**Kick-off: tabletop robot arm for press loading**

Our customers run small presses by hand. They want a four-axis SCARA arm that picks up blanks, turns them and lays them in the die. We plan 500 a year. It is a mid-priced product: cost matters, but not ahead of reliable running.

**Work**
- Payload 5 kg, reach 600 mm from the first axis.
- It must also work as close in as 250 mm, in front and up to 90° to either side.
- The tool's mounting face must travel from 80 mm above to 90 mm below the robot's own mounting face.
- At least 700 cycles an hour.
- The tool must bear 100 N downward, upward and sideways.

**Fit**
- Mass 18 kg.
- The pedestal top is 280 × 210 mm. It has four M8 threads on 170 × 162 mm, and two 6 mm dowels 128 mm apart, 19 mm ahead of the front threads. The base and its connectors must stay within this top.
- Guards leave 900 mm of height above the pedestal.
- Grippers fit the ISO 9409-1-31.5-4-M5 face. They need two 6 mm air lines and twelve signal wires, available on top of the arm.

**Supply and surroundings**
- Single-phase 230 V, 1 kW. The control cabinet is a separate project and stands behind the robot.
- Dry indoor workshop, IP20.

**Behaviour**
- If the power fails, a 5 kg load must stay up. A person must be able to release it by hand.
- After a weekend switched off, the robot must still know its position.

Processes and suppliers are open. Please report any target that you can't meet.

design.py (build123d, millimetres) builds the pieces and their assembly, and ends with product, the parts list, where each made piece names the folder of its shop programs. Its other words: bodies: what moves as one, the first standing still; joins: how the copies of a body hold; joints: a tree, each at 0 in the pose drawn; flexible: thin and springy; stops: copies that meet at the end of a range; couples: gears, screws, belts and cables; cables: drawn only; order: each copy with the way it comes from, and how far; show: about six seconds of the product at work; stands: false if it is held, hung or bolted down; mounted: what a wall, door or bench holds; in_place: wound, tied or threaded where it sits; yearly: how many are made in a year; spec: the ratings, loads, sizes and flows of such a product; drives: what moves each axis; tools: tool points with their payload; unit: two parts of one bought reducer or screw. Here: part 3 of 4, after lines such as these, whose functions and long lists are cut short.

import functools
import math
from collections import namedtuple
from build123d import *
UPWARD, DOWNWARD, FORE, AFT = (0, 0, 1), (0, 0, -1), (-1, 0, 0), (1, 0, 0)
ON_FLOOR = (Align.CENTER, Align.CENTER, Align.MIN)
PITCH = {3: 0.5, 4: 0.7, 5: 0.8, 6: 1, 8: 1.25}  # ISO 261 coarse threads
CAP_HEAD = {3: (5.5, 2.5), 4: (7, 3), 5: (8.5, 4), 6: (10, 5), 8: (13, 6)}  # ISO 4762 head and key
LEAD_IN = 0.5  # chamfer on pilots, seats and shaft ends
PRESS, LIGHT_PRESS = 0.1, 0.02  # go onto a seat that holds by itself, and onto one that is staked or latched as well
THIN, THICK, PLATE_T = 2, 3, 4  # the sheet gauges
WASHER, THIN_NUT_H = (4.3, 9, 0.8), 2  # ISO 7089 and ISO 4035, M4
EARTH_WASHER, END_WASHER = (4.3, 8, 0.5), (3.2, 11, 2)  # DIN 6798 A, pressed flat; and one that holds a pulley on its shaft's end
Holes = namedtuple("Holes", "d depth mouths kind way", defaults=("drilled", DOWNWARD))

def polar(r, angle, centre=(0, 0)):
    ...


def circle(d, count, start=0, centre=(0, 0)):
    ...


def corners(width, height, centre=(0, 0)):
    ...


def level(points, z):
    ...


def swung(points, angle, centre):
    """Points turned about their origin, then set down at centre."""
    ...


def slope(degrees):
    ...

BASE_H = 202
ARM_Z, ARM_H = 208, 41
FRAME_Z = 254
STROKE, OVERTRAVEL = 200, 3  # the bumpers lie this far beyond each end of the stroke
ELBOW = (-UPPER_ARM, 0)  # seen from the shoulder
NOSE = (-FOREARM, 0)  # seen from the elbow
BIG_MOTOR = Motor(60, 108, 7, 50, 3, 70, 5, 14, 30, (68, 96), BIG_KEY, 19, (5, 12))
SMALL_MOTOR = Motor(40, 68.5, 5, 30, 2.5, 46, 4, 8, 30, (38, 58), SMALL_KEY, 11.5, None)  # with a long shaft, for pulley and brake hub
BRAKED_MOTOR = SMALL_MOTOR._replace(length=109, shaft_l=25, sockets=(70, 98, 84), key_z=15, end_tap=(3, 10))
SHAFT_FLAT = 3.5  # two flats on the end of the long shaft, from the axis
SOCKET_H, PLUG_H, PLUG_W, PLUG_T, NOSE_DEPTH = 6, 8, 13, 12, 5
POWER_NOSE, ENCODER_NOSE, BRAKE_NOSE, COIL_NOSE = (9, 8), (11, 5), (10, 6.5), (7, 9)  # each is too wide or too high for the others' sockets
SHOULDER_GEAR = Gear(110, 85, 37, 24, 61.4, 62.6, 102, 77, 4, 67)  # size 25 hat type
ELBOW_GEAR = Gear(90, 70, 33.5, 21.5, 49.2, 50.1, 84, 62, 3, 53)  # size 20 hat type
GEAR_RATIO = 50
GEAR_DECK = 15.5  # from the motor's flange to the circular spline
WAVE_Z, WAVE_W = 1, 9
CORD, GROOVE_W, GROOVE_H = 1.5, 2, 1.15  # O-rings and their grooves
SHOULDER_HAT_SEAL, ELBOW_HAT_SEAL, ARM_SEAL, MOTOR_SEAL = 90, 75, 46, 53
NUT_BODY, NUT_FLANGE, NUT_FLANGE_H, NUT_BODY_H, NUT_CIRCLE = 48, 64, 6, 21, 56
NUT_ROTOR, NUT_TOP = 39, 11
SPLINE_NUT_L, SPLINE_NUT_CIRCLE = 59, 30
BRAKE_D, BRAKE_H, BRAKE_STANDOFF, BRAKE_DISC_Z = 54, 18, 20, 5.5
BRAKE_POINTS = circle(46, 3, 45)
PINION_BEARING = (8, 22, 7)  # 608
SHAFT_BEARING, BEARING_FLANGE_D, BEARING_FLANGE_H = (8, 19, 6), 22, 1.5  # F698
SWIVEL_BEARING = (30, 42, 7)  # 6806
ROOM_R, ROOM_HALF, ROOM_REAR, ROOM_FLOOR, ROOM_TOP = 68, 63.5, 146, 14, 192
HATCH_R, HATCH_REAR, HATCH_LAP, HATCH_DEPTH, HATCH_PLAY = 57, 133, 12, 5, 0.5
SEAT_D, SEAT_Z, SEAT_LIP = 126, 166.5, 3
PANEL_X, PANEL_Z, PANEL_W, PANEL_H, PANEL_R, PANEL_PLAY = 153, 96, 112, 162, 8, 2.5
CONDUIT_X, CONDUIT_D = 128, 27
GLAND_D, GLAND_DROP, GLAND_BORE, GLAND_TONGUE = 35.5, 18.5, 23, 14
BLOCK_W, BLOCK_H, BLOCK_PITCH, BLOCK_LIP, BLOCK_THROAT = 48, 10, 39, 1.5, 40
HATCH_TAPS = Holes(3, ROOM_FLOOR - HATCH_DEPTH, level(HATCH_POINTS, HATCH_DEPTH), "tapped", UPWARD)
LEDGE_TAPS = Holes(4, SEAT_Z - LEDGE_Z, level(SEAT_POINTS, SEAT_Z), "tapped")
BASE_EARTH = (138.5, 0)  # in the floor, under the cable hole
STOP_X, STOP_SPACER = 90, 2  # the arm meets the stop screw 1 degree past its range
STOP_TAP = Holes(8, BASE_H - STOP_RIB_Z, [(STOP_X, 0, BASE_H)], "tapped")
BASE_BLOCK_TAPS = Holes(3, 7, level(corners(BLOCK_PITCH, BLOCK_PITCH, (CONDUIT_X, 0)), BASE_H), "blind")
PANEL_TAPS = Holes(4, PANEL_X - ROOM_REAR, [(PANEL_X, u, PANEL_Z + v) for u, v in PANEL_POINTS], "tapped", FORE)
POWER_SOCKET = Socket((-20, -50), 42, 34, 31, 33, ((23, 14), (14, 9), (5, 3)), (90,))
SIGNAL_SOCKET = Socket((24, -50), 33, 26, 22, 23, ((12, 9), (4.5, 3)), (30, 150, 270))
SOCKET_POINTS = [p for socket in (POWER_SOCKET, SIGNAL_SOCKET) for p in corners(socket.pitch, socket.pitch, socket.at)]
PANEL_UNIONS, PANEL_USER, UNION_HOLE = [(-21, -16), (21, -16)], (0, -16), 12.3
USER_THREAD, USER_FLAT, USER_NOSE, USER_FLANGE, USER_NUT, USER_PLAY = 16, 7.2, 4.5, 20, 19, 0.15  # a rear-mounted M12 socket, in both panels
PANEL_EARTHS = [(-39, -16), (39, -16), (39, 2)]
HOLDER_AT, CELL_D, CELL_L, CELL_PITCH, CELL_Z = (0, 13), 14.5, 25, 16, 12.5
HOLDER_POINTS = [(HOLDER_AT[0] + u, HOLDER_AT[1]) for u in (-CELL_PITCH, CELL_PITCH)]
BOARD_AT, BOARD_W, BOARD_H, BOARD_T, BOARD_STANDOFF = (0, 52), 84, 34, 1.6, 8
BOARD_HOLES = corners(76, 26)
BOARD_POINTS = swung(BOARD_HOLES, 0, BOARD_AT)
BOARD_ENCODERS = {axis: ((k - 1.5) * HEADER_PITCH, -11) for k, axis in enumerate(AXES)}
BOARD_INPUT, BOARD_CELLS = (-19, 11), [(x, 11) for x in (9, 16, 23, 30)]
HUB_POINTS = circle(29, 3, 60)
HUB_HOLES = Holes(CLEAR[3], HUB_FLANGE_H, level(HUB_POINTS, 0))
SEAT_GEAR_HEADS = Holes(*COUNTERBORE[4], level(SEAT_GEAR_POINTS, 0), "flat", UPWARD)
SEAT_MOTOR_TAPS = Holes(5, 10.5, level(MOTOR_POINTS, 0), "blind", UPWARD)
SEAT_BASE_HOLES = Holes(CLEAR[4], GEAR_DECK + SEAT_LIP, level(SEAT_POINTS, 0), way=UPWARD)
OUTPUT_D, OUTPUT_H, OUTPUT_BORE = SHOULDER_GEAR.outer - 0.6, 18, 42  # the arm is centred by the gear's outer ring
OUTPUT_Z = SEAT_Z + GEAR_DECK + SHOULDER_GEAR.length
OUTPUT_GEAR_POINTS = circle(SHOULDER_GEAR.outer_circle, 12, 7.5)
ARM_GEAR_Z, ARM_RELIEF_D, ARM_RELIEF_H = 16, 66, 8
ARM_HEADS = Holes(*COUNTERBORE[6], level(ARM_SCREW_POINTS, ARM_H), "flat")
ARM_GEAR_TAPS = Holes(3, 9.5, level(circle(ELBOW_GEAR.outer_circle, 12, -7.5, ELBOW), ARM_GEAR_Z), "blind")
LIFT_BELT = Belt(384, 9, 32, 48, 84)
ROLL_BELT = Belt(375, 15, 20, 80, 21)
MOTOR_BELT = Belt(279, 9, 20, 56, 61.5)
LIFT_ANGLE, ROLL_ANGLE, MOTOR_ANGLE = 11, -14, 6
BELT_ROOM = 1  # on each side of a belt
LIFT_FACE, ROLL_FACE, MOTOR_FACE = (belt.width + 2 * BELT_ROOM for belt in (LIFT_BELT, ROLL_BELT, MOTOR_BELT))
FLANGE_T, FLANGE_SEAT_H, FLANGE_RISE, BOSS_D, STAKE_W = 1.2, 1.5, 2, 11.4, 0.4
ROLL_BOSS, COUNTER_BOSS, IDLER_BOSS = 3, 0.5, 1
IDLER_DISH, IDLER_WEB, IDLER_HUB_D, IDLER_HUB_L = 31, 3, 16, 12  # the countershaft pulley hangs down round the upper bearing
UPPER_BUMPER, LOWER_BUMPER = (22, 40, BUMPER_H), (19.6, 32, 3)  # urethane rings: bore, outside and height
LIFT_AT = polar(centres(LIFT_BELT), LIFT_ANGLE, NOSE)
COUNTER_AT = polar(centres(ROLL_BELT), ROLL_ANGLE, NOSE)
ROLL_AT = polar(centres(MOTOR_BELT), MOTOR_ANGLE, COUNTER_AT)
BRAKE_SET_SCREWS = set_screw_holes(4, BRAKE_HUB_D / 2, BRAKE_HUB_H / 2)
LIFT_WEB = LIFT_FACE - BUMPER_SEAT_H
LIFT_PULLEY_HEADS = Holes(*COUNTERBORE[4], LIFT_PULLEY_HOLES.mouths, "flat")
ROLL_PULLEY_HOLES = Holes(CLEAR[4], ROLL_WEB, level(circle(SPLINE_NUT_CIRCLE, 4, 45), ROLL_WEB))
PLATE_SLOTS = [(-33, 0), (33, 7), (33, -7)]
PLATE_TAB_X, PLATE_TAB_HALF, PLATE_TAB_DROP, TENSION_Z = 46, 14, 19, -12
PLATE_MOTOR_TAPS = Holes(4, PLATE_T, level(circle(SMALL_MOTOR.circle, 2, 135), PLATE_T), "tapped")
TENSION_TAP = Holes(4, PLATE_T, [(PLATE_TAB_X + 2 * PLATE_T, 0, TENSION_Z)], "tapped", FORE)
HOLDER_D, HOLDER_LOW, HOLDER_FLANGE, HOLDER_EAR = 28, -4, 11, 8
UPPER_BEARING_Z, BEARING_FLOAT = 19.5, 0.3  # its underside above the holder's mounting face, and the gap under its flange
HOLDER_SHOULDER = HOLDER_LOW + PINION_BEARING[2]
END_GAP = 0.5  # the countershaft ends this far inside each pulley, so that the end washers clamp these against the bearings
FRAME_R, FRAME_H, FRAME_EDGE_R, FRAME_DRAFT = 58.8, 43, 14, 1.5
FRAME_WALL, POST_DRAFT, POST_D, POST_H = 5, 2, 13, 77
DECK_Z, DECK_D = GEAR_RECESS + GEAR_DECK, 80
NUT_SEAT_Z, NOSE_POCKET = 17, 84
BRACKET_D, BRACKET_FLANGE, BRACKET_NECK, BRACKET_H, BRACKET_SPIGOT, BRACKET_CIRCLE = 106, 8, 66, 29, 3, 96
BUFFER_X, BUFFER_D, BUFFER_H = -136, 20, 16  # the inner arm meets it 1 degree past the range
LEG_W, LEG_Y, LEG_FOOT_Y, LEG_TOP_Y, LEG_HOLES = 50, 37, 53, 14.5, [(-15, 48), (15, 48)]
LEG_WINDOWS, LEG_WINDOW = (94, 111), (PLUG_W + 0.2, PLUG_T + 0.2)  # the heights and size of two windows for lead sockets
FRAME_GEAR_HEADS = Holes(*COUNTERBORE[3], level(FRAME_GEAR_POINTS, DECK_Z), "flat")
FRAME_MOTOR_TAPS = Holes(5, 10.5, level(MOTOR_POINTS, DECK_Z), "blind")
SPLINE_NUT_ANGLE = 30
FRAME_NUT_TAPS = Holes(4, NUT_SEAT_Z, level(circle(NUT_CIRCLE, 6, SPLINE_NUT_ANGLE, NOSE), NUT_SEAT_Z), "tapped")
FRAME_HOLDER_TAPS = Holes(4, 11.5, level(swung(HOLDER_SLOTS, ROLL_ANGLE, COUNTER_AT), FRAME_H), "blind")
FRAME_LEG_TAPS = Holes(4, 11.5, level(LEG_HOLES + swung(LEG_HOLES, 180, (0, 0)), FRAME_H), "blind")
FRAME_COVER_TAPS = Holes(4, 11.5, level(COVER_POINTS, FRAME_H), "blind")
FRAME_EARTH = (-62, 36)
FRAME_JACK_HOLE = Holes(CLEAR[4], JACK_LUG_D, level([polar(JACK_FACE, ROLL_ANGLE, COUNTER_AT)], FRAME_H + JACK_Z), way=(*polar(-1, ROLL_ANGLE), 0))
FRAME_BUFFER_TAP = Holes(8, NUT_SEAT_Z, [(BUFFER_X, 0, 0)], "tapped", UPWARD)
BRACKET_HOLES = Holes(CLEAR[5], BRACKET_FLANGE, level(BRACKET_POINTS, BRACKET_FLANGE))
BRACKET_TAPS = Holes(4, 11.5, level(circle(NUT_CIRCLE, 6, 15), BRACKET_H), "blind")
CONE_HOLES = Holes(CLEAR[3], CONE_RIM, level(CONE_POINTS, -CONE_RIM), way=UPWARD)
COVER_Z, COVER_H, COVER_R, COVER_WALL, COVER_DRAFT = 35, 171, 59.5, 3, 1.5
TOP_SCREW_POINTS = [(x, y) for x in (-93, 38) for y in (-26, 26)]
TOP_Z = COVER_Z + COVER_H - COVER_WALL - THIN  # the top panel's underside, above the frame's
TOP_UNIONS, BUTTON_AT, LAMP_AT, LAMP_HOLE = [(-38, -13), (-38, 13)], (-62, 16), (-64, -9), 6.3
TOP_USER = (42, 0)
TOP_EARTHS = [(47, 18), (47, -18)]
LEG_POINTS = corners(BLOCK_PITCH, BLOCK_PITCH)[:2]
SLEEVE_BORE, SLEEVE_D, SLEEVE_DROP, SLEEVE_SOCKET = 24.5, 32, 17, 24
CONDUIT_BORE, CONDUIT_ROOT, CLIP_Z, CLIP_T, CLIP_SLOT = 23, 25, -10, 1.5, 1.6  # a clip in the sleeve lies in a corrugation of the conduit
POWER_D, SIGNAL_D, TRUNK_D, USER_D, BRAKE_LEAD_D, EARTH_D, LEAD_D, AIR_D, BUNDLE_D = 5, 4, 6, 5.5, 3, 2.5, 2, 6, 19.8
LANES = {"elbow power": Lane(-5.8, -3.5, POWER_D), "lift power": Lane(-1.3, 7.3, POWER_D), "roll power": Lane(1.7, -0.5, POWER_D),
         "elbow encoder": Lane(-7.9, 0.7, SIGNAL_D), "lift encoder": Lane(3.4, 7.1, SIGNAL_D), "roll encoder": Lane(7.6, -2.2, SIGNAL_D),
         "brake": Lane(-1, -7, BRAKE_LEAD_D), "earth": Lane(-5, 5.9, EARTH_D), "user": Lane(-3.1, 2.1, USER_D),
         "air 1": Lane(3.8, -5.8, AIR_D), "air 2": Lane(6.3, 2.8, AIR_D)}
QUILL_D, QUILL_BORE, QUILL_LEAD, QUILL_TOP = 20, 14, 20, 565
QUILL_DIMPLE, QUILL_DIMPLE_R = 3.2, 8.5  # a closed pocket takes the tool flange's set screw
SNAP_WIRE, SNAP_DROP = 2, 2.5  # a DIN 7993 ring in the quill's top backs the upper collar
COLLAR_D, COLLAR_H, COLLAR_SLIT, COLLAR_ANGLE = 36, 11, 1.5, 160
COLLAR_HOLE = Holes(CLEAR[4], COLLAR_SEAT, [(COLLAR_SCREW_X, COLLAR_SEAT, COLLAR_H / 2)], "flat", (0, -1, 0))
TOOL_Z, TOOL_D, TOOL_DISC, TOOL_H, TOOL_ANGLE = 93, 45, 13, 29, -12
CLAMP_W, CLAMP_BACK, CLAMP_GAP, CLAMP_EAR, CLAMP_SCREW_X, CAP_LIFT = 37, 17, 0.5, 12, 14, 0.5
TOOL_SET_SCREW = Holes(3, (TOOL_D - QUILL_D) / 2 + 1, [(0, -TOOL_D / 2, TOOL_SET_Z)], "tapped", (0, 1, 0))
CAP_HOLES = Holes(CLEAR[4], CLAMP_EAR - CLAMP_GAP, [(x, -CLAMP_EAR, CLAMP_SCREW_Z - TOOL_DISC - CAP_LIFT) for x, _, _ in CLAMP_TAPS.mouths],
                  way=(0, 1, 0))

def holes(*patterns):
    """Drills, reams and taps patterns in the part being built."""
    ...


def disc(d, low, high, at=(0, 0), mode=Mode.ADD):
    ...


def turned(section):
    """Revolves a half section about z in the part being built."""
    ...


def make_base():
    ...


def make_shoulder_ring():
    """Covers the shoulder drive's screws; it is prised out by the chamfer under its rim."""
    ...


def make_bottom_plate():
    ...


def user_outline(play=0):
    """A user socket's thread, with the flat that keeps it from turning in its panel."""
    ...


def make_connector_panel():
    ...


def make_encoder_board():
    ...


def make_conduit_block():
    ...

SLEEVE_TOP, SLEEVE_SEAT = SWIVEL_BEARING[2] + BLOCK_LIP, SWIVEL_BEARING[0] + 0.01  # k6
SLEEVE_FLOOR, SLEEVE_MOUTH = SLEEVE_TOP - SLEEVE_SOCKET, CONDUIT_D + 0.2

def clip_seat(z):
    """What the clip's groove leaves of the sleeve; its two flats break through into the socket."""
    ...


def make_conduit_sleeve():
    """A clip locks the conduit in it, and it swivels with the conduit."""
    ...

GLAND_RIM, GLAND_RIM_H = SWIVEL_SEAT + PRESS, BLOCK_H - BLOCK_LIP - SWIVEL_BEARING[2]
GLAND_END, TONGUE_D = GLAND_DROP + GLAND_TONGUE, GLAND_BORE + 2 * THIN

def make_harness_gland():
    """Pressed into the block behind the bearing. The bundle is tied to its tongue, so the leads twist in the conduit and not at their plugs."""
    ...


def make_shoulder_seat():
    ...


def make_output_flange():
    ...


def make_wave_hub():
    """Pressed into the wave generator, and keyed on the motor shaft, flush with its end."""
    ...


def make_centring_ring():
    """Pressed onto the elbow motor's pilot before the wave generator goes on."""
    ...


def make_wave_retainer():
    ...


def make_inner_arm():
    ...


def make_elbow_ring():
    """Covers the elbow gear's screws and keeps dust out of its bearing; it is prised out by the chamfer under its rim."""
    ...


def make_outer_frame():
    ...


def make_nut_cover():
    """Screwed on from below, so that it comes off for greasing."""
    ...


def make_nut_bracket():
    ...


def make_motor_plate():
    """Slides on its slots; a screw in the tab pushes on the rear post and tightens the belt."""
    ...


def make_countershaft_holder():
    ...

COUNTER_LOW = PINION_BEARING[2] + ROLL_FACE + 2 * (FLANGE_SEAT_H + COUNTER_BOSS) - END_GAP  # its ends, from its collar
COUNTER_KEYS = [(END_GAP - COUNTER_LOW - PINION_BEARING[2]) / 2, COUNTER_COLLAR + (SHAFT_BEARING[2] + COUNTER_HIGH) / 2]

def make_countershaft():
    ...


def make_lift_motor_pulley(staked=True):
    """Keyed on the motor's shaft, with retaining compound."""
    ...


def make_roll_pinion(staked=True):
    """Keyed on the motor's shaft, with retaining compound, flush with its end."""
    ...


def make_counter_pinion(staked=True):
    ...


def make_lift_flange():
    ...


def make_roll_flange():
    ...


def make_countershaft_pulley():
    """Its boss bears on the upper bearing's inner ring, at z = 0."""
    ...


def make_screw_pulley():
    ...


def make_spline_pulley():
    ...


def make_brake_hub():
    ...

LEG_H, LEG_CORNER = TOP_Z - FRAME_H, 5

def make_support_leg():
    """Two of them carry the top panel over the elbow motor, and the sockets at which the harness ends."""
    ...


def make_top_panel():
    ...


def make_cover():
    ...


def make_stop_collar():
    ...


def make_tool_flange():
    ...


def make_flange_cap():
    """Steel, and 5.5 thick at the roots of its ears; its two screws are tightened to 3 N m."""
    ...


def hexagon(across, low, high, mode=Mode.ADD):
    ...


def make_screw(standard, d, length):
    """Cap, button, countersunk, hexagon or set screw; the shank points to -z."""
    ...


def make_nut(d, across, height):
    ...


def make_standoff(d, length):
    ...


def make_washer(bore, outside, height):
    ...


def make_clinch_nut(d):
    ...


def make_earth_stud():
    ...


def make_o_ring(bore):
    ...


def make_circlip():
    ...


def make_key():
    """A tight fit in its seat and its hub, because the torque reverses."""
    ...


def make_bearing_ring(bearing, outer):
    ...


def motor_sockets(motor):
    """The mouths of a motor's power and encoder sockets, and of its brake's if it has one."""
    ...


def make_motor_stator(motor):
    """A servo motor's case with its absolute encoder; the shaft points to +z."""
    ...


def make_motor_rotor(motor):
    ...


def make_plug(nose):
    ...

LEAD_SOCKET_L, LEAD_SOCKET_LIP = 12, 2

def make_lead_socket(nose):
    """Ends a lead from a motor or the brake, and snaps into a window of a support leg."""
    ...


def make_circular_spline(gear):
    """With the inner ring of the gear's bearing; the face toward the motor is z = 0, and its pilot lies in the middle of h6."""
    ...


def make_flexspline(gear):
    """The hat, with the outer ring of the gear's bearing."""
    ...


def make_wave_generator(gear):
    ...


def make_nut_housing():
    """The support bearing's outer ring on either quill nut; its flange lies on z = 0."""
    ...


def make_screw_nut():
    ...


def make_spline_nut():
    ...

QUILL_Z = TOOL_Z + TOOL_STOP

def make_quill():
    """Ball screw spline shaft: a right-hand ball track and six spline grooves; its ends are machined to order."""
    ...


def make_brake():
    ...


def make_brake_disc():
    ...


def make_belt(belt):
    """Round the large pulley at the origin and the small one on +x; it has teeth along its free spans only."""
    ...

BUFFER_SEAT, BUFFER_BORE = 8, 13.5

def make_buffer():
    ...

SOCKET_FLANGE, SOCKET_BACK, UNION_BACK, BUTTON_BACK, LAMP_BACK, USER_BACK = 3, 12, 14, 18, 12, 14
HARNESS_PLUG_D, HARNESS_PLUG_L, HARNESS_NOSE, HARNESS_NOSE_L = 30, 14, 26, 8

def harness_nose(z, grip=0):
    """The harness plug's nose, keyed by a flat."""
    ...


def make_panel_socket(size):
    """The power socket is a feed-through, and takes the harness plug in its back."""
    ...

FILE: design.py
def make_harness_plug():
    with BuildPart() as plug:
        turned([(0, -HARNESS_PLUG_L), (HARNESS_PLUG_D, -HARNESS_PLUG_L, 1), (HARNESS_PLUG_D, 0), (0, 0)])
        extrude(harness_nose(0, LIGHT_PRESS), HARNESS_NOSE_L - 0.2)
    return plug.part


@functools.cache
def make_user_socket():
    """IEC 61076-2-101 M12, A-coded, with 12 contacts. It goes into its panel from behind with its lead on, and is nutted from outside."""
    floor, face = USER_NOSE - 8, USER_NOSE - 1
    with BuildPart() as socket:
        turned([(0, -USER_BACK), (14, -USER_BACK, LEAD_IN), (14, -THIN - 4), (USER_FLANGE, -THIN - 4, LEAD_IN), (USER_FLANGE, -THIN),
                (USER_THREAD, -THIN), (USER_THREAD, USER_NOSE, LEAD_IN), (12, USER_NOSE, 0.3), (12, floor), (8.2, floor), (8.2, face), (0, face)])
        with BuildSketch(Plane.XY.offset(-THIN)):
            Circle(USER_FLANGE / 2)
            add(user_outline(), mode=Mode.SUBTRACT)
        extrude(amount=THIN + USER_NOSE, mode=Mode.SUBTRACT)
        with Locations(*level(circle(5.8, 9) + circle(2, 3), face - 4)):
            Cylinder(0.4, 4, align=ON_FLOOR, mode=Mode.SUBTRACT)
        with Locations((0, 4.1, floor)):
            Cylinder(0.6, face - floor, align=ON_FLOOR, mode=Mode.SUBTRACT)
    return socket.part


@functools.cache
def make_air_union():
    """Push-in bulkhead union for 6 mm tube."""
    with BuildPart() as union:
        hexagon(14, 0, 4)
        turned([(4, -UNION_BACK), (12, -UNION_BACK, LEAD_IN), (12, 9, 1), (8, 9), (8, 11.5), (11, 11.5), (11, 13.5, LEAD_IN), (6, 13.5), (6, 5),
                (4, 5)])
        disc(4, 0, 4, mode=Mode.SUBTRACT)
    return union.part


def make_brake_button():
    with BuildPart() as button:
        turned([(0, -BUTTON_BACK), (12, -BUTTON_BACK, LEAD_IN), (12, 0), (14, 0), (14, 1.5, 0.7), (9.4, 1.5), (9.4, 1), (9, 1), (9, 1.5), (0, 1.5)])
    return button.part


def make_lamp():
    with BuildPart() as lamp:
        turned([(0, -LAMP_BACK), (6, -LAMP_BACK, LEAD_IN), (6, 0), (7.5, 0), (7.5, 1, LEAD_IN), (0, 1)])
    return lamp.part


TIE_W, TIE_T, TIE_BITE = 4.8, 1.2, 0.3


@functools.cache
def make_grommet():
    """A rubber sleeve round the bundle; the tie squeezes it onto the gland's tongue."""
    with BuildPart() as grommet:
        turned([(BUNDLE_D, -GLAND_END), (GLAND_BORE + 0.2, -GLAND_END), (GLAND_BORE + 0.2, THIN - GLAND_DROP, LEAD_IN),
                (BUNDLE_D, THIN - GLAND_DROP)])
    return grommet.part


@functools.cache
def make_cable_tie():
    tongue, rubber = TONGUE_D / 2, GLAND_BORE / 2 - TIE_BITE
    with BuildPart() as tie:
        with BuildSketch():
            for grow, mode in ((TIE_T, Mode.ADD), (0, Mode.SUBTRACT)):
                r, lean = tongue + grow, math.degrees(math.acos(rubber / tongue))
                with BuildLine() as loop:
                    over = ThreePointArc((0, r), (r, 0), (0, -r))
                    under = ThreePointArc(polar(rubber + grow, 270 - lean), (-rubber - grow, 0), polar(rubber + grow, 90 + lean))
                    Line(over @ 1, under @ 0)
                    Line(under @ 1, over @ 0)
                make_face(loop.edges(), mode=mode)
            with Locations((-rubber - TIE_T / 2, 0)):
                Rectangle(4.5, 6, align=(Align.MAX, Align.CENTER))
        extrude(amount=TIE_W)
    return tie.part


@functools.cache
def make_conduit_end():
    low, high = CLIP_Z - 0.05, CLIP_Z + CLIP_T + 0.05
    with BuildPart() as end:
        turned([(CONDUIT_BORE, SLEEVE_FLOOR), (CONDUIT_D, SLEEVE_FLOOR, LEAD_IN), (CONDUIT_D, low), (CONDUIT_ROOT, low), (CONDUIT_ROOT, high),
                (CONDUIT_D, high), (CONDUIT_D, SLEEVE_TOP), (CONDUIT_BORE, SLEEVE_TOP)])
    return end.part


@functools.cache
def make_conduit_clip():
    with BuildPart() as clip:
        with BuildSketch(Plane.XY.offset(CLIP_Z)):
            Circle(SLEEVE_D / 2)
            add(clip_seat(0), mode=Mode.SUBTRACT)
            with Locations((9.2, 0)):
                Rectangle(SLEEVE_D, SLEEVE_D, align=(Align.MIN, Align.CENTER), mode=Mode.SUBTRACT)
        extrude(amount=CLIP_T)
    return clip.part


CELLS = [((k - 1.5) * CELL_PITCH, 0) for k in range(4)]


def make_cell_holder():
    with BuildPart() as holder:
        Box(4 * CELL_PITCH + 2, CELL_L + 6, CELL_Z + 3, align=ON_FLOOR)
        with Locations(*level(CELLS, CELL_Z)):
            Cylinder(CELL_D / 2, CELL_L, rotation=(90, 0, 0), mode=Mode.SUBTRACT)
        holes(Holes(3, 7.5, level(swung(HOLDER_POINTS, 0, (-HOLDER_AT[0], -HOLDER_AT[1])), 0), "tapped", UPWARD))
    return holder.part


@functools.cache
def make_cell():
    with BuildPart() as cell:
        turned([(0, -CELL_L / 2), (CELL_D, -CELL_L / 2, 0.4), (CELL_D, CELL_L / 2 - 1, 0.4), (4.5, CELL_L / 2 - 1), (4.5, CELL_L / 2),
                (0, CELL_L / 2)])
    return cell.part


# ================================================================ where everything stands
OVER = Rot(180, 0, 0)
INNER = Pos(0, 0, ARM_Z)
OUTER = Pos(*ELBOW, FRAME_Z)
QUILL_XY = (ELBOW[0] + NOSE[0], 0)
PANEL = Location(Plane((PANEL_X, 0, PANEL_Z), x_dir=(0, 1, 0), z_dir=(1, 0, 0)))
PANEL_INSIDE = Rot(0, 180, 0)
BOARD = PANEL * Pos(*BOARD_AT, THIN - BOARD_STANDOFF) * PANEL_INSIDE
CELL_HOLDER = PANEL * Pos(*HOLDER_AT, 0) * PANEL_INSIDE
BASE_BLOCK = Pos(CONDUIT_X, 0, BASE_H)
SHOULDER_MOTOR = Pos(0, 0, SEAT_Z)
ELBOW_MOTOR = OUTER * Pos(0, 0, DECK_Z) * OVER
TO_GEAR, TO_SHAFT_END = Pos(0, 0, GEAR_DECK), Pos(0, 0, BIG_MOTOR.shaft_l)
OUTPUT = Pos(0, 0, OUTPUT_Z)
CONE = OUTER * Pos(*NOSE, 0)
SPLINE_NUT = OUTER * Pos(*NOSE, NUT_SEAT_Z)
BRACKET = OUTER * Location((*NOSE, FRAME_H), ROLL_ANGLE)
SCREW_NUT = BRACKET * Location((0, 0, BRACKET_H), 15)
TO_NUT_TOP = Pos(0, 0, NUT_TOP)
LIFT_PLATE = OUTER * Location((*LIFT_AT, POST_H), LIFT_ANGLE)
LIFT_MOTOR = LIFT_PLATE * Rot(0, 0, -90)
LIFT_PINION = LIFT_MOTOR * Pos(0, 0, LIFT_BELT.z - BELT_ROOM - POST_H)
LIFT_HUB = LIFT_PINION * Pos(0, 0, LIFT_FACE + FLANGE_SEAT_H)
BRAKE = LIFT_PLATE * Pos(0, 0, BRAKE_STANDOFF)
ROLL_PLATE = OUTER * Location((*ROLL_AT, POST_H), MOTOR_ANGLE)
ROLL_MOTOR = ROLL_PLATE * Location((0, 0, PLATE_T), 90) * OVER
ROLL_PINION = ROLL_MOTOR * Pos(0, 0, POST_H + PLATE_T - MOTOR_BELT.z + BELT_ROOM - MOTOR_FACE)
HOLDER = OUTER * Location((*COUNTER_AT, FRAME_H), ROLL_ANGLE)
COUNTER = HOLDER * Pos(0, 0, HOLDER_SHOULDER)
LOWER_BEARING, UPPER_BEARING = COUNTER * OVER, HOLDER * Pos(0, 0, UPPER_BEARING_Z)
COUNTER_PINION = COUNTER * Pos(0, 0, -PINION_BEARING[2] - COUNTER_BOSS - FLANGE_SEAT_H - ROLL_FACE)
COUNTER_WHEEL = UPPER_BEARING * Pos(0, 0, SHAFT_BEARING[2])

END_WASHERS = [COUNTER * Pos(0, 0, -COUNTER_LOW - END_GAP) * OVER, COUNTER_WHEEL * Pos(0, 0, IDLER_HUB_L),
               ROLL_MOTOR * Pos(0, 0, BRAKED_MOTOR.shaft_l)]
LEGS = [OUTER * Location((0, 0, FRAME_H), angle) for angle in (0, 180)]
LEAD_SOCKETS = [LEGS[leg] * Location((0, LEG_Y - THIN - LEAD_SOCKET_LIP, LEG_WINDOWS[k]), -90) for leg, k in ((0, 0), (0, 1), (1, 1))]
TOP = OUTER * Pos(0, 0, TOP_Z)
TOP_BLOCK = TOP * Pos(0, 0, THIN)
BLOCKS = (BASE_BLOCK, TOP_BLOCK)
TO_SWIVEL, TO_TIE = Pos(0, 0, GLAND_RIM_H), Pos(0, 0, -GLAND_DROP - (GLAND_TONGUE + TIE_W) / 2)
COVER = OUTER * Pos(0, 0, COVER_Z)
UPPER_COLLAR = Location((*QUILL_XY, QUILL_TOP - COLLAR_H), COLLAR_ANGLE)
LOWER_STOP = SPLINE_NUT * Pos(0, 0, NUT_TOP - SPLINE_NUT_L - OVERTRAVEL - LOWER_BUMPER[2])
LOWER_COLLAR = LOWER_STOP * Location((0, 0, -COLLAR_H), COLLAR_ANGLE - 120)
TOOL = Location((*QUILL_XY, TOOL_Z), TOOL_ANGLE)
CAP = TOOL * Pos(0, 0, TOOL_DISC + CAP_LIFT)
MOTORS = ((SHOULDER_MOTOR, BIG_MOTOR), (ELBOW_MOTOR, BIG_MOTOR), (LIFT_MOTOR, SMALL_MOTOR), (ROLL_MOTOR, BRAKED_MOTOR))
POWER_PLUGS, ENCODER_PLUGS = ([place * Pos(motor_sockets(motor)[k]) for place, motor in MOTORS] + [LEAD_SOCKETS[k]] for k in (0, 1))
ROLL_BRAKE_PLUG = ROLL_MOTOR * Pos(motor_sockets(BRAKED_MOTOR)[2])
HARNESS_PLUG = PANEL * Pos(*POWER_SOCKET.at, THIN - SOCKET_BACK)
USER_SOCKETS = [PANEL * Pos(*PANEL_USER, THIN), TOP * Pos(*TOP_USER, THIN)]
UNIONS = [PANEL * Pos(*at, THIN) for at in PANEL_UNIONS] + [TOP * Pos(*at, THIN) for at in TOP_UNIONS]
BUTTON = TOP * Pos(*BUTTON_AT, THIN)
LAMP = TOP * Pos(*LAMP_AT, THIN)
EARTH_STUDS = [place * Pos(*at, THIN) * PANEL_INSIDE for place, points in ((PANEL, PANEL_EARTHS), (TOP, TOP_EARTHS)) for at in points]
EARTH_SEATS = [*(stud * Pos(0, 0, THIN) for stud in EARTH_STUDS), Pos(*BASE_EARTH, ROOM_FLOOR), OUTER * Pos(*FRAME_EARTH, FRAME_H)]
ON_EARTH_WASHERS = [place * Pos(0, 0, EARTH_WASHER[2]) for place in EARTH_SEATS]
SOCKET_NUTS = [PANEL * Pos(*at, 0) * OVER for at in SOCKET_POINTS]
LEG_NUTS = [leg * Pos(*at, LEG_H - THIN) * OVER for leg in LEGS for at in LEG_POINTS]
COVER_NUTS = [TOP * Pos(*at, 0) * OVER for at in TOP_SCREW_POINTS]
RING_NUT_H = 3
POST_FACE = PLATE_SLOTS[1][0] + POST_D / 2 + (1.6 - TENSION_Z) * slope(POST_DRAFT)  # where a tension screw bears


def flanges(pulley, face):
    return [pulley * OVER, pulley * Pos(0, 0, face)]


def heads(place, pattern, grip=0):
    """Where the screws of a hole pattern bear: grip before its mouths."""
    return [place * Location(Plane(Vector(mouth) - Vector(pattern.way) * grip, z_dir=-Vector(pattern.way))) for mouth in pattern.mouths]


def heads_at(place, points, z, way=DOWNWARD):
    return heads(place, Holes(0, 0, level(points, z), way=way))


def on_flats(place, patterns, length):
    return [head for pattern in patterns for head in heads(place, pattern, SHAFT_FLAT + length - pattern.depth - 2.5)]


SLOT_WASHERS = [*heads(OUTER, FRAME_HOLDER_TAPS, HOLDER_FLANGE), *heads_at(LIFT_PLATE, PLATE_SLOTS, PLATE_T),
                *heads_at(ROLL_PLATE, PLATE_SLOTS, PLATE_T)]
ON_WASHERS = [place * Pos(0, 0, WASHER[2]) for place in SLOT_WASHERS]
LOCK_NUTS = [head for plate in (LIFT_PLATE, ROLL_PLATE) for head in heads(plate, TENSION_TAP)]
TENSION_L = 20

# Cap screws are class 12.9, and all screws in the drives, arms, stops and clamps go in with threadlocker.
# Those that clamp the cover and the nut cover have a nylon patch instead, and are tightened to 0.3 N m.
SCREWS = {
    "Bottom screw": ("ISO10642", 3, 10, heads(Pos(), HATCH_TAPS, THICK)),
    "Panel screw": ("ISO7380", 4, 10, heads(Pos(), PANEL_TAPS, THIN)),
    "Socket screw": ("ISO4762", 3, 8, heads_at(PANEL, SOCKET_POINTS, THIN + SOCKET_FLANGE)),
    "Cell holder screw": ("ISO7380", 3, 8, heads_at(PANEL, HOLDER_POINTS, THIN)),
    "Board screw": ("ISO4762", 3, 6, heads_at(BOARD, BOARD_HOLES, BOARD_T)),
    "Shoulder stop": ("ISO4762", 8, 20, heads(Pos(), STOP_TAP, STOP_SPACER)),
    "Base earth screw": ("ISO4762", 4, 8, ON_EARTH_WASHERS[5:6]),
    "Base block screw": ("ISO7380", 3, 16, heads(Pos(), BASE_BLOCK_TAPS, BLOCK_H)),
    "Seat screw": ("ISO4762", 4, 30, heads(Pos(), LEDGE_TAPS, SEAT_BASE_HOLES.depth)),
    "Shoulder spline screw": ("ISO4762", 4, 20, heads(SHOULDER_MOTOR, SEAT_GEAR_HEADS, -SEAT_GEAR_HEADS.depth)),
    "Shoulder motor screw": ("ISO4762", 5, 16, heads(SHOULDER_MOTOR, SEAT_MOTOR_TAPS, BIG_MOTOR.flange)),
    "Shoulder hub screw": ("ISO4762", 3, 16, heads(SHOULDER_MOTOR * TO_SHAFT_END, HUB_HOLES, THICK)),
    "Shoulder shaft screw": ("ISO4762", 5, 12, heads_at(SHOULDER_MOTOR * TO_SHAFT_END, [(0, 0)], THICK)),
    "Shoulder hat screw": ("ISO4762", 4, 35, heads_at(OUTPUT, OUTPUT_GEAR_POINTS, -SHOULDER_GEAR.ring, UPWARD)),
    "Arm screw": ("ISO4762", 6, 16, heads(INNER, ARM_HEADS, -ARM_HEADS.depth)),
    "Elbow hat screw": ("ISO4762", 3, 30, heads(INNER, ARM_GEAR_TAPS, ELBOW_GEAR.ring)),
    "Elbow spline screw": ("ISO4762", 3, 20, heads(OUTER, FRAME_GEAR_HEADS, -FRAME_GEAR_HEADS.depth)),
    "Elbow motor screw": ("ISO4762", 5, 16, heads(OUTER, FRAME_MOTOR_TAPS, BIG_MOTOR.flange)),
    "Elbow hub screw": ("ISO4762", 3, 16, heads(ELBOW_MOTOR * TO_SHAFT_END, HUB_HOLES, THICK)),
    "Elbow shaft screw": ("ISO4762", 5, 12, heads_at(ELBOW_MOTOR * TO_SHAFT_END, [(0, 0)], THICK)),
    "Buffer screw": ("ISO4762", 8, 25, heads(OUTER, FRAME_BUFFER_TAP, BUFFER_SEAT)),
    "Nut cover screw": ("ISO4762", 3, 25, heads(CONE, CONE_HOLES)),
    "Spline nut screw": ("ISO7380", 4, 16, heads(OUTER, FRAME_NUT_TAPS, NUT_FLANGE_H)),
    "Spline pulley screw": ("ISO4762", 4, 12, heads(SPLINE_NUT * TO_NUT_TOP, ROLL_PULLEY_HOLES)),
    "Bracket screw": ("ISO4762", 5, 20, heads(BRACKET, BRACKET_HOLES)),
    "Screw nut screw": ("ISO4762", 4, 16, heads(BRACKET, BRACKET_TAPS, NUT_FLANGE_H)),
    "Screw pulley screw": ("ISO4762", 4, 12, heads(SCREW_NUT * TO_NUT_TOP, LIFT_PULLEY_HEADS, -LIFT_PULLEY_HEADS.depth)),
    "Holder screw": ("ISO4762", 4, 20, ON_WASHERS[:2]),
    "Jack screw": ("ISO4762", 4, 25, heads(OUTER, FRAME_JACK_HOLE)),
    "End screw": ("ISO4762", 3, 10, [place * Pos(0, 0, END_WASHER[2]) for place in END_WASHERS]),
    "Brake hub set screw": ("ISO4026", 4, 5, on_flats(LIFT_HUB, BRAKE_SET_SCREWS, 5)),
    "Lift motor screw": ("ISO4762", 4, 10, heads_at(LIFT_PLATE, [mouth[:2] for mouth in PLATE_MOTOR_TAPS.mouths], -SMALL_MOTOR.flange, UPWARD)),
    "Roll motor screw": ("ISO4762", 4, 10, heads(ROLL_PLATE, PLATE_MOTOR_TAPS, SMALL_MOTOR.flange)),
    "Brake screw": ("ISO4762", 4, 25, heads_at(BRAKE, BRAKE_POINTS, BRAKE_H)),
    "Lift plate screw": ("ISO4762", 4, 12, ON_WASHERS[2:5]),
    "Roll plate screw": ("ISO4762", 4, 12, ON_WASHERS[5:]),
    "Tension screw": ("ISO4017", 4, TENSION_L, [nut * Pos(0, 0, POST_FACE + TENSION_L - TENSION_TAP.mouths[0][0]) for nut in LOCK_NUTS]),
    "Leg screw": ("ISO4762", 4, 12, heads(OUTER, FRAME_LEG_TAPS, THIN)),
    "Earth screw": ("ISO4762", 4, 8, ON_EARTH_WASHERS[6:]),
    "Top block screw": ("ISO4762", 3, 16, heads_at(TOP_BLOCK, corners(BLOCK_PITCH, BLOCK_PITCH), BLOCK_H)),
    "Cover screw": ("ISO4762", 4, 12, heads(OUTER, FRAME_COVER_TAPS, COVER_WALL)),
    "Cover top screw": ("ISO4762", 4, 8, heads_at(TOP, TOP_SCREW_POINTS, THIN + COVER_WALL)),
    "Collar screw": ("ISO4762", 4, 12, [head for collar in (UPPER_COLLAR, LOWER_COLLAR) for head in heads(collar, COLLAR_HOLE)]),
    "Clamp screw": ("ISO4762", 4, 25, heads(CAP, CAP_HOLES)),
    "Flange set screw": ("ISO4026", 3, 12, heads(TOOL, TOOL_SET_SCREW, QUILL_DIMPLE_R + 12 - TOOL_D / 2)),
}


def screws(name):
    *size, places = SCREWS[name]
    return [place * make_screw(*size) for place in places]


def seal_at(place, face, sunk):
    """An O-ring lies in the middle of its groove, which is sunk (1 or -1) along z from a face."""
    return place * Pos(0, 0, face + sunk * GROOVE_H / 2)


if __name__ == "__main__":
    block, sleeve, gland = make_conduit_block(), make_conduit_sleeve(), make_harness_gland()
    hub, retainer = make_wave_hub(), make_wave_retainer()
    plate, leg, collar = make_motor_plate(), make_support_leg(), make_stop_collar()
    lift_flange, roll_flange = make_lift_flange(), make_roll_flange()
    assembly = Compound(children=[
        Location() * make_base(),  # Base-1
        Pos(0, 0, HATCH_DEPTH - THICK) * make_bottom_plate(),  # Bottom plate-1
        PANEL * make_connector_panel(),  # Connector panel-1
        PANEL * Pos(*POWER_SOCKET.at, THIN) * make_panel_socket(POWER_SOCKET),  # Power socket-1
        PANEL * Pos(*SIGNAL_SOCKET.at, THIN) * make_panel_socket(SIGNAL_SOCKET),  # Signal socket-1
        HARNESS_PLUG * make_harness_plug(),  # Harness plug-1
        *[place * make_user_socket() for place in USER_SOCKETS],  # User socket
        *[place * make_nut(USER_THREAD, USER_NUT, RING_NUT_H) for place in USER_SOCKETS],  # User nut
        *[place * make_air_union() for place in UNIONS[:2]],  # Base air union
        *[place * make_air_union() for place in UNIONS[2:]],  # Arm air union
        *[place * Pos(0, 0, -THIN - RING_NUT_H) * make_nut(12, 15, RING_NUT_H) for place in (*UNIONS, BUTTON)],  # Ring nut
        *[place * make_earth_stud() for place in EARTH_STUDS],  # Earth stud
        *[place * make_washer(*EARTH_WASHER) for place in EARTH_SEATS],  # Earth washer
        *[place * make_nut(4, 7, 3.2) for place in ON_EARTH_WASHERS[:5]],  # Earth nut
        *[place * make_clinch_nut(3) for place in SOCKET_NUTS],  # Socket nut
        Pos(STOP_TAP.mouths[0]) * make_washer(8.2, CAP_HEAD[8][0], STOP_SPACER),  # Stop spacer-1
        CELL_HOLDER * make_cell_holder(),  # Cell holder-1
        *[CELL_HOLDER * Location((*at, CELL_Z), (90, 0, 0)) * make_cell() for at in CELLS],  # Backup cell
        *[PANEL * Pos(*at, THIN) * PANEL_INSIDE * make_standoff(3, BOARD_STANDOFF) for at in BOARD_POINTS],  # Board standoff
        BOARD * make_encoder_board(),  # Encoder board-1
        BASE_BLOCK * block,  # Base conduit block-1
        TOP_BLOCK * block,  # Arm conduit block-1
        *[place * TO_SWIVEL * make_bearing_ring(SWIVEL_BEARING, True) for place in BLOCKS],  # Swivel bearing outer ring
        *[place * TO_SWIVEL * make_bearing_ring(SWIVEL_BEARING, False) for place in BLOCKS],  # Swivel bearing inner ring
        *[place * TO_SWIVEL * sleeve for place in BLOCKS],  # Conduit sleeve
        *[place * TO_SWIVEL * make_conduit_end() for place in BLOCKS],  # Conduit end
        *[place * TO_SWIVEL * make_conduit_clip() for place in BLOCKS],  # Conduit clip
        *[place * gland for place in BLOCKS],  # Harness gland
        *[place * make_grommet() for place in BLOCKS],  # Grommet
        *[place * TO_TIE * make_cable_tie() for place in BLOCKS],  # Cable tie
        Pos(0, 0, BASE_H) * make_shoulder_ring(),  # Shoulder ring-1
        SHOULDER_MOTOR * make_shoulder_seat(),  # Shoulder seat-1
        SHOULDER_MOTOR * make_motor_stator(BIG_MOTOR),  # Shoulder motor-1
        SHOULDER_MOTOR * make_motor_rotor(BIG_MOTOR),  # Shoulder motor shaft-1
        SHOULDER_MOTOR * TO_GEAR * make_circular_spline(SHOULDER_GEAR),  # Shoulder circular spline-1
        SHOULDER_MOTOR * TO_GEAR * make_flexspline(SHOULDER_GEAR),  # Shoulder flexspline-1
        SHOULDER_MOTOR * TO_GEAR * make_wave_generator(SHOULDER_GEAR),  # Shoulder wave generator-1
        *[place * TO_SHAFT_END * hub for place in (SHOULDER_MOTOR, ELBOW_MOTOR)],  # Wave hub
        *[place * TO_SHAFT_END * retainer for place in (SHOULDER_MOTOR, ELBOW_MOTOR)],  # Wave retainer
        seal_at(SHOULDER_MOTOR, GEAR_DECK, 1) * make_o_ring(SHOULDER_GEAR.seal),  # Shoulder spline seal-1
        seal_at(SHOULDER_MOTOR, 0, 1) * make_o_ring(MOTOR_SEAL),  # Motor seal-1
        seal_at(ELBOW_MOTOR, GEAR_DECK, 1) * make_o_ring(ELBOW_GEAR.seal),  # Elbow spline seal-1
        seal_at(OUTPUT, 0, 1) * make_o_ring(SHOULDER_HAT_SEAL),  # Shoulder hat seal-1
        seal_at(INNER * Pos(*ELBOW, 0), ARM_GEAR_Z, -1) * make_o_ring(ELBOW_HAT_SEAL),  # Hat seal-1
        seal_at(OUTPUT, OUTPUT_H, -1) * make_o_ring(ARM_SEAL),  # Arm seal-1
        OUTPUT * make_output_flange(),  # Output flange-1
        INNER * make_inner_arm(),  # Inner arm-1
        INNER * Pos(*ELBOW, ARM_H) * make_elbow_ring(),  # Elbow ring-1
        ELBOW_MOTOR * make_motor_stator(BIG_MOTOR),  # Elbow motor-1
        ELBOW_MOTOR * make_motor_rotor(BIG_MOTOR),  # Elbow motor shaft-1
        ELBOW_MOTOR * make_centring_ring(),  # Centring ring-1
        ELBOW_MOTOR * TO_GEAR * make_circular_spline(ELBOW_GEAR),  # Elbow circular spline-1
        ELBOW_MOTOR * TO_GEAR * make_flexspline(ELBOW_GEAR),  # Elbow flexspline-1
        ELBOW_MOTOR * TO_GEAR * make_wave_generator(ELBOW_GEAR),  # Elbow wave generator-1
        OUTER * make_outer_frame(),  # Outer frame-1
        OUTER * Pos(BUFFER_X, 0, 0) * make_buffer(),  # Elbow buffer-1
        CONE * make_nut_cover(),  # Nut cover-1
        SPLINE_NUT * Rot(0, 0, SPLINE_NUT_ANGLE) * make_nut_housing(),  # Spline nut housing-1
        SPLINE_NUT * make_spline_nut(),  # Spline nut-1
        SPLINE_NUT * TO_NUT_TOP * make_spline_pulley(),  # Spline pulley-1
        BRACKET * make_nut_bracket(),  # Nut bracket-1
        SCREW_NUT * make_nut_housing(),  # Screw nut housing-1
        SCREW_NUT * make_screw_nut(),  # Screw nut-1
        SCREW_NUT * TO_NUT_TOP * make_screw_pulley(),  # Screw pulley-1
        SCREW_NUT * TO_NUT_TOP * Pos(0, 0, LIFT_WEB) * make_washer(*UPPER_BUMPER),  # Upper bumper-1
        *[place * plate for place in (LIFT_PLATE, ROLL_PLATE)],  # Motor plate
        *[place * make_washer(*WASHER) for place in SLOT_WASHERS],  # Slot washer
        *[place * make_nut(4, 7, THIN_NUT_H) for place in LOCK_NUTS],  # Lock nut
        LIFT_MOTOR * make_motor_stator(SMALL_MOTOR),  # Lift motor-1
        LIFT_MOTOR * make_motor_rotor(SMALL_MOTOR),  # Lift motor shaft-1
        LIFT_PINION * make_lift_motor_pulley(),  # Lift motor pulley-1
        *[place * lift_flange for place in flanges(LIFT_PINION, LIFT_FACE)],  # Lift flange
        LIFT_HUB * make_brake_hub(),  # Brake hub-1
        *[LIFT_PLATE * Pos(*at, 0) * make_standoff(4, BRAKE_STANDOFF) for at in BRAKE_POINTS],  # Brake standoff
        BRAKE * make_brake(),  # Brake-1
        BRAKE * make_brake_disc(),  # Brake disc-1
        OUTER * Location((*NOSE, LIFT_BELT.z), LIFT_ANGLE) * make_belt(LIFT_BELT),  # Lift belt-1
        ROLL_MOTOR * make_motor_stator(BRAKED_MOTOR),  # Roll motor-1
        ROLL_MOTOR * make_motor_rotor(BRAKED_MOTOR),  # Roll motor shaft-1
        ROLL_PINION * make_roll_pinion(),  # Roll pinion-1
        COUNTER_PINION * make_counter_pinion(),  # Counter pinion-1
        *[place * roll_flange for place in flanges(ROLL_PINION, MOTOR_FACE) + flanges(COUNTER_PINION, ROLL_FACE)],  # Roll flange
        HOLDER * make_countershaft_holder(),  # Countershaft holder-1
        COUNTER * make_countershaft(),  # Countershaft-1
        *[COUNTER * Pos(0, 0, z) * make_key() for z in COUNTER_KEYS],  # Key
        *[place * make_washer(*END_WASHER) for place in END_WASHERS],  # End washer
        LOWER_BEARING * make_bearing_ring(PINION_BEARING, True),  # Pinion bearing outer ring-1
        LOWER_BEARING * make_bearing_ring(PINION_BEARING, False),  # Pinion bearing inner ring-1
        UPPER_BEARING * make_bearing_ring(SHAFT_BEARING, True),  # Shaft bearing outer ring-1
        UPPER_BEARING * make_bearing_ring(SHAFT_BEARING, False),  # Shaft bearing inner ring-1
        COUNTER_WHEEL * make_countershaft_pulley(),  # Countershaft pulley-1
        OUTER * Location((*COUNTER_AT, MOTOR_BELT.z), MOTOR_ANGLE) * make_belt(MOTOR_BELT),  # Motor belt-1
        OUTER * Location((*NOSE, ROLL_BELT.z), ROLL_ANGLE) * make_belt(ROLL_BELT),  # Roll belt-1
        *[place * make_plug(POWER_NOSE) for place in POWER_PLUGS],  # Motor plug
        *[place * make_plug(ENCODER_NOSE) for place in ENCODER_PLUGS],  # Encoder plug
        LEAD_SOCKETS[2] * make_plug(BRAKE_NOSE),  # Brake plug-1
        ROLL_BRAKE_PLUG * make_plug(COIL_NOSE),  # Roll brake plug-1
        LEAD_SOCKETS[0] * make_lead_socket(POWER_NOSE),  # Lift power socket-1
        LEAD_SOCKETS[1] * make_lead_socket(ENCODER_NOSE),  # Lift encoder socket-1
        LEAD_SOCKETS[2] * make_lead_socket(BRAKE_NOSE),  # Brake socket-1
        *[place * leg for place in LEGS],  # Support leg
        TOP * make_top_panel(),  # Top panel-1
        *[place * make_clinch_nut(3) for place in LEG_NUTS],  # Leg nut
        *[place * make_clinch_nut(4) for place in COVER_NUTS],  # Cover nut
        BUTTON * make_brake_button(),  # Brake button-1
        LAMP * make_lamp(),  # Lamp-1
        LAMP * Pos(0, 0, -THIN - THIN_NUT_H) * make_nut(6, 8, THIN_NUT_H),  # Lamp nut-1
        COVER * make_cover(),  # Cover-1
        Pos(*QUILL_XY, QUILL_Z) * make_quill(),  # Quill-1
        *[place * collar for place in (UPPER_COLLAR, LOWER_COLLAR)],  # Stop collar
        UPPER_COLLAR * Pos(0, 0, COLLAR_H - SNAP_DROP) * Rot(0, 0, 180) * make_circlip(),  # Circlip-1
        LOWER_STOP * make_washer(*LOWER_BUMPER),  # Lower bumper-1
        TOOL * make_tool_flange(),  # Tool flange-1
        CAP * make_flange_cap(),  # Flange cap-1
        *screws("Bottom screw"),  # Bottom screw
        *screws("Panel screw"),  # Panel screw
        *screws("Socket screw"),  # Socket screw
        *screws("Cell holder screw"),  # Cell holder screw
        *screws("Board screw"),  # Board screw
        *screws("Shoulder stop"),  # Shoulder stop
        *screws("Base earth screw"),  # Base earth screw
        *screws("Base block screw"),  # Base block screw
        *screws("Seat screw"),  # Seat screw
        *screws("Shoulder spline screw"),  # Shoulder spline screw
        *screws("Shoulder motor screw"),  # Shoulder motor screw
        *screws("Shoulder hub screw"),  # Shoulder hub screw
        *screws("Shoulder shaft screw"),  # Shoulder shaft screw
        *screws("Shoulder hat screw"),  # Shoulder hat screw
        *screws("Arm screw"),  # Arm screw
        *screws("Elbow hat screw"),  # Elbow hat screw
        *screws("Elbow spline screw"),  # Elbow spline screw
        *screws("Elbow motor screw"),  # Elbow motor screw
        *screws("Elbow hub screw"),  # Elbow hub screw
        *screws("Elbow shaft screw"),  # Elbow shaft screw
        *screws("Buffer screw"),  # Buffer screw
        *screws("Nut cover screw"),  # Nut cover screw
        *screws("Spline nut screw"),  # Spline nut screw
        *screws("Spline pulley screw"),  # Spline pulley screw
        *screws("Bracket screw"),  # Bracket screw
        *screws("Screw nut screw"),  # Screw nut screw
        *screws("Screw pulley screw"),  # Screw pulley screw
        *screws("Holder screw"),  # Holder screw
        *screws("Jack screw"),  # Jack screw
        *screws("End screw"),  # End screw
        *screws("Brake hub set screw"),  # Brake hub set screw
        *screws("Lift motor screw"),  # Lift motor screw
        *screws("Roll motor screw"),  # Roll motor screw
        *screws("Brake screw"),  # Brake screw
        *screws("Lift plate screw"),  # Lift plate screw
        *screws("Roll plate screw"),  # Roll plate screw
        *screws("Tension screw"),  # Tension screw
        *screws("Leg screw"),  # Leg screw
        *screws("Earth screw"),  # Earth screw
        *screws("Top block screw"),  # Top block screw
        *screws("Cover screw"),  # Cover screw
        *screws("Cover top screw"),  # Cover top screw
        *screws("Collar screw"),  # Collar screw
        *screws("Clamp screw"),  # Clamp screw
        *screws("Flange set screw"),  # Flange set screw
    ])


# ================================================================ the product
WHITE, GREEN = "#e6e8eb paint", "#76ee2a paint"
ALUMINIUM, SHEET, PLATE, STEEL, ACETAL = "aluminium 6061-T6", "steel DC01", "mild steel S235", "steel C45", "acetal (POM)"
CASTING = "aluminium A356"
SCREW_FINISH = {"Top block screw": GREEN, "Cover screw": GREEN, "Cover top screw": GREEN, "Clamp screw": "blackened steel"}


def made(material, finish, *names, **more):
    return {name: {"folder": name.lower().replace(" ", "_"), "material": material, "finish": finish, **more} for name in names}


def threads(d, depth, points, z, male=False, pitch=None):
    return [{"male": male, "d": d, "pitch": pitch or PITCH[d], "from": [x, y, z], "to": [x, y, z + depth]} for x, y in points]


def unit(bought, parts):
    """The parts of one bought unit: name, (grams, finish, threads)."""
    return {name: {"bought": bought, "grams": grams, "finish": finish, "material": "steel", **({"threads": tapped[0]} if tapped else {})}
            for name, (grams, finish, *tapped) in parts.items()}


def servo(axis, motor, rating, grams):
    shaft_end = [threads(motor.end_tap[0], -motor.end_tap[1], [(0, 0)], motor.shaft_l)] if motor.end_tap else []
    return unit(f"{axis.lower()} AC servo motor {rating} with absolute encoder",
                {f"{axis} motor": (0.8 * grams, "black paint"), f"{axis} motor shaft": (0.2 * grams, "steel", *shaft_end)})

def strain_wave(axis, gear, size, grams):
    return unit(f"strain wave reducer, hat type, size {size}, {GEAR_RATIO}:1, with crossed roller bearing", {
        f"{axis} circular spline": (0.38 * grams, "steel", threads(gear.screw, 11, circle(gear.inner_circle, 16, 11.25), 0)),
        f"{axis} flexspline": (0.52 * grams, "blackened steel"),
        f"{axis} wave generator": (0.1 * grams, "steel", threads(3, -WAVE_W, HUB_POINTS, WAVE_Z + WAVE_W))})


def every(*names):
    """All copies of these screws."""
    return [f"{name}-{k + 1}" for name in names for k in range(len(SCREWS[name][-1]))]


def copies(name, *numbers):
    return [f"{name}-{k}" for k in numbers]


def one(*names):
    return [f"{name}-1" for name in names]


def spot(place, *point):
    return [round(v, 3) for v in (place * Pos(*point)).position]


def heading(place, *way):
    return [round(v, 5) for v in ((place * Pos(*way)).position - place.position).normalized()]


def put(what, way=UPWARD, travel=60, **more):
    return {"put": what, "from": list(way), "travel": travel, **more}


def drive_in(name, travel=40, only=None):
    """Steps that put these screws in along their own axes."""
    ways = {}
    for k, (copy, place) in enumerate(zip(every(name), SCREWS[name][-1])):
        if only in (None, k + 1):
            ways.setdefault(tuple(v + 0.0 for v in heading(place, 0, 0, 1)), []).append(copy)
    return [put(group, way, travel) for way, group in ways.items()]


def group(name, first, *steps):
    return {"group": name, "steps": [{"put": first}, *steps]}


def hinge(name, on, place, limit=None, moves=None, **more):
    return {"name": name, "type": "hinge", "on": on, "moves": moves or name, "at": spot(place, 0, 0, 0), "axis": list(UPWARD),
            **({"range": [-limit, limit]} if limit else {}), **more}


def bearing(name, k):
    return [f"{name} bearing outer ring-{k}", f"{name} bearing inner ring-{k}"]


def pinion_steps(name, pulley, flange, numbers, way):
    return group(name, [pulley], put(copies(flange, numbers[0]), [-v for v in way], 20), put(copies(flange, numbers[1]), way, 20))


def tensioner(k, plate):
    return [put(copies("Lock nut", k), heading(plate, *AFT), 20), *drive_in("Tension screw", 20, only=k)]


def leg_steps(k, side, *sockets):
    return [group(f"leg {k}", copies("Support leg", k), put(copies("Leg nut", 2 * k - 1, 2 * k), DOWNWARD, 20),
                  put(one(*sockets), (0, -side, 0), 20)),
            put([f"@leg {k}"], (0, side, 0))]


def swivel_steps(name, k, block):
    return [group(f"{name} swivel", bearing("Swivel", k), put(copies("Conduit sleeve", k), DOWNWARD, 30), put(copies("Conduit end", k), UPWARD, 30),
                  put(copies("Conduit clip", k), FORE, 40)),
            group(f"{name} block", [block], put([f"@{name} swivel"], DOWNWARD, 20), put(copies("Harness gland", k), DOWNWARD, 30),
                  put(copies("Grommet", k), DOWNWARD, 30), {"put": copies("Cable tie", k), "in_place": "tied"}),
            put([f"@{name} block"])]


def end_steps(k, way):
    return [put(copies("End washer", k), way, 20), *drive_in("End screw", 20, only=k)]


# Supply, all from the cabinet, which has the breaker and the fuses. At an emergency stop the drives brake the arm at the gears' peak torque;
# 0.5 s later the two-channel stop circuit cuts the drives and both brake outputs (stop category 1).
#   Drives 1 and 2, shoulder and elbow, 200 V three-phase, 2.8 A (8.4 A peak): power socket to each motor, 4 x 0.75 mm2, screened.
#   Drives 3 and 4, lift and roll, 200 V three-phase, 1.1 A (3.3 A peak; drive 4 is limited to 1.6 A): likewise, 4 x 0.5 mm2, screened.
#     The four screens are clamped in the harness plug's shell, which the power socket earths on the panel, and end on each motor's case.
#     Each drive has a dynamic brake: cut off, faulted or without mains, its relay drops and closes the motor's phases through 3.3 ohms each.
#   24 V 0.6 A, 0 V and the lift and roll brake outputs: four cores from the power socket, through the brake plug, to the release button.
#     Each brake's coil (0.25 A) has a lead of its own, from one of the button's two changeover contacts and 0 V. At rest the contacts pass
#     the two outputs; pressed, they join both coils to 24 V, which the stop circuit leaves on. The lamp lies across 24 V and 0 V.
#     A 24 V 3.2 Ah battery in the cabinet backs up this line alone, so that the button also works without mains.
#   Earth: power socket to a stud of the connector panel; from two more to the base's screw and the top panel; from there to the frame's screw.
#     Each stud and screw takes one wire, on a serrated washer.
#   These are 21 of the power socket's 26 pins; the other five stay empty between the 200 V and the 24 V pins.
#   5 V 0.6 A, four serial pairs and two screen pins: signal socket to the encoder board. From its headers 1 to 4, in the drives' order, a screened
#     lead runs to each motor's encoder; header and lead bear the same number. Pin 7 of each header takes the lead's screen, and the board's
#     screen copper is bonded to the earthed panel through its four screws and standoffs.
#   3.6 V: each cell backs up one encoder, through a diode that stops it being charged and 100 ohms that limit it to 36 mA.
#   The user's 30 V 1.5 A, for a gripper's valves and sensors: 12 x 0.14 mm2, pin to pin between the two user sockets,
#     which are soldered on at the bench and belong to the harness.
CONDUIT_BULGE, CONDUIT_CROWN = (137, 480), (-98, 727)


def in_conduit(x, y, *levels):
    """The way through the conduit, x and y off its middle at the base, by these levels of its two blocks."""
    return [*(["base", spot(BASE_BLOCK, x, y, z), UPWARD] for z in levels),
            ["base", [CONDUIT_BULGE[0] + x, y, CONDUIT_BULGE[1]], UPWARD], ["inner arm", [CONDUIT_CROWN[0], y, CONDUIT_CROWN[1] + x], FORE],
            *(["outer arm", spot(TOP_BLOCK, -x, y, z), DOWNWARD] for z in levels[::-1])]


CONDUIT = {"d": CONDUIT_D, "finish": "black plastic", "through": in_conduit(0, 0, BLOCK_H)}

# The harness. A station is x, y, z and a heading; those in the outer arm are measured from the elbow.
# Every lead through the conduit has a plug, lug or socket at both ends that passes the cable holes, so the harness comes off whole with the blocks.
# The leads on the connector panel are cut 100 longer than drawn, so that it can be laid down to change the cells
HEADER_H, IN_ARM = 6, OUTER.inverse()


def station(place, point, way):
    return *spot(place, *point), heading(place, *way)


def behind(place, depth, way=DOWNWARD, at=(0, 0)):
    """At the back of a part in a panel, leading away from it (or, UPWARD, into it)."""
    return station(place, (*at, -depth), way)


def power_pin(*at):
    return behind(HARNESS_PLUG, HARNESS_PLUG_L, at=at)


def header(at, way=FORE):
    return station(BOARD, (*at, BOARD_T + HEADER_H), (0, 0, -way[0]))


def plug_end(plug, face):
    """Into a plug, through its back or one of its sides."""
    middle, half = Vector(PLUG_H / 2, 0, 0), Vector(PLUG_H * face[0], PLUG_W * face[1], PLUG_T * face[2]) / 2
    return station(plug, middle + half, [-v for v in face])


def socket_tail(k, side):
    return station(IN_ARM * LEAD_SOCKETS[k], (3 - LEAD_SOCKET_L, side * PLUG_W / 2, 0), (0, side, 0))


def stud_end(stud, way):
    return station(stud, (0, 0, 12), way)


def button_pin(k, way=DOWNWARD):
    return behind(IN_ARM * BUTTON, BUTTON_BACK, way, circle(7, 5, 36)[k])


def cell_end(k):
    return station(CELL_HOLDER, (2 * CELL_PITCH + 1, 3 * k - 9, 8), AFT)


def cable(d, finish, base=(), lane=None, arm=()):
    """Its stations in the base, its lane in the conduit, and its stations in the outer arm."""
    return {"d": d, "finish": finish, "through": [*(["base", [x, y, z], way] for x, y, z, way in base),
                                                  *(in_conduit(lane.x, lane.y, -GLAND_END, BLOCK_H) if lane else []),
                                                  *(["outer arm", spot(OUTER, x, y, z), way] for x, y, z, way in arm)]}


def bundled(name, finish, base, arm):
    return cable(LANES[name].d, finish, base, LANES[name], arm)


HARNESS = [
    # In the base: the shoulder motor, the signal socket, the cells and two earth wires
    cable(POWER_D, "orange rubber", [power_pin(5, -9), (72, -2, 87, (-1, 0.5, 0.9)), plug_end(POWER_PLUGS[0], AFT)]),
    cable(SIGNAL_D, "green rubber", [header(BOARD_ENCODERS["shoulder"]), (116, 16, 121, (-1, 0, -0.8)), plug_end(ENCODER_PLUGS[0], AFT)]),
    cable(TRUNK_D, "grey rubber",
          [behind(PANEL, SOCKET_BACK - THIN, at=SIGNAL_SOCKET.at), (117, 22, 62, (-0.7, -0.1, 1)), (105, 20, 116, (0.1, 0, 1)),
           header(BOARD_INPUT, AFT)]),
    cable(LEAD_D, "red rubber", [cell_end(0), (136, -41, 112, (-0.5, 0.2, 1)), (129, -16, 150, (0.3, 0.8, 1)), header(BOARD_CELLS[0], AFT)]),
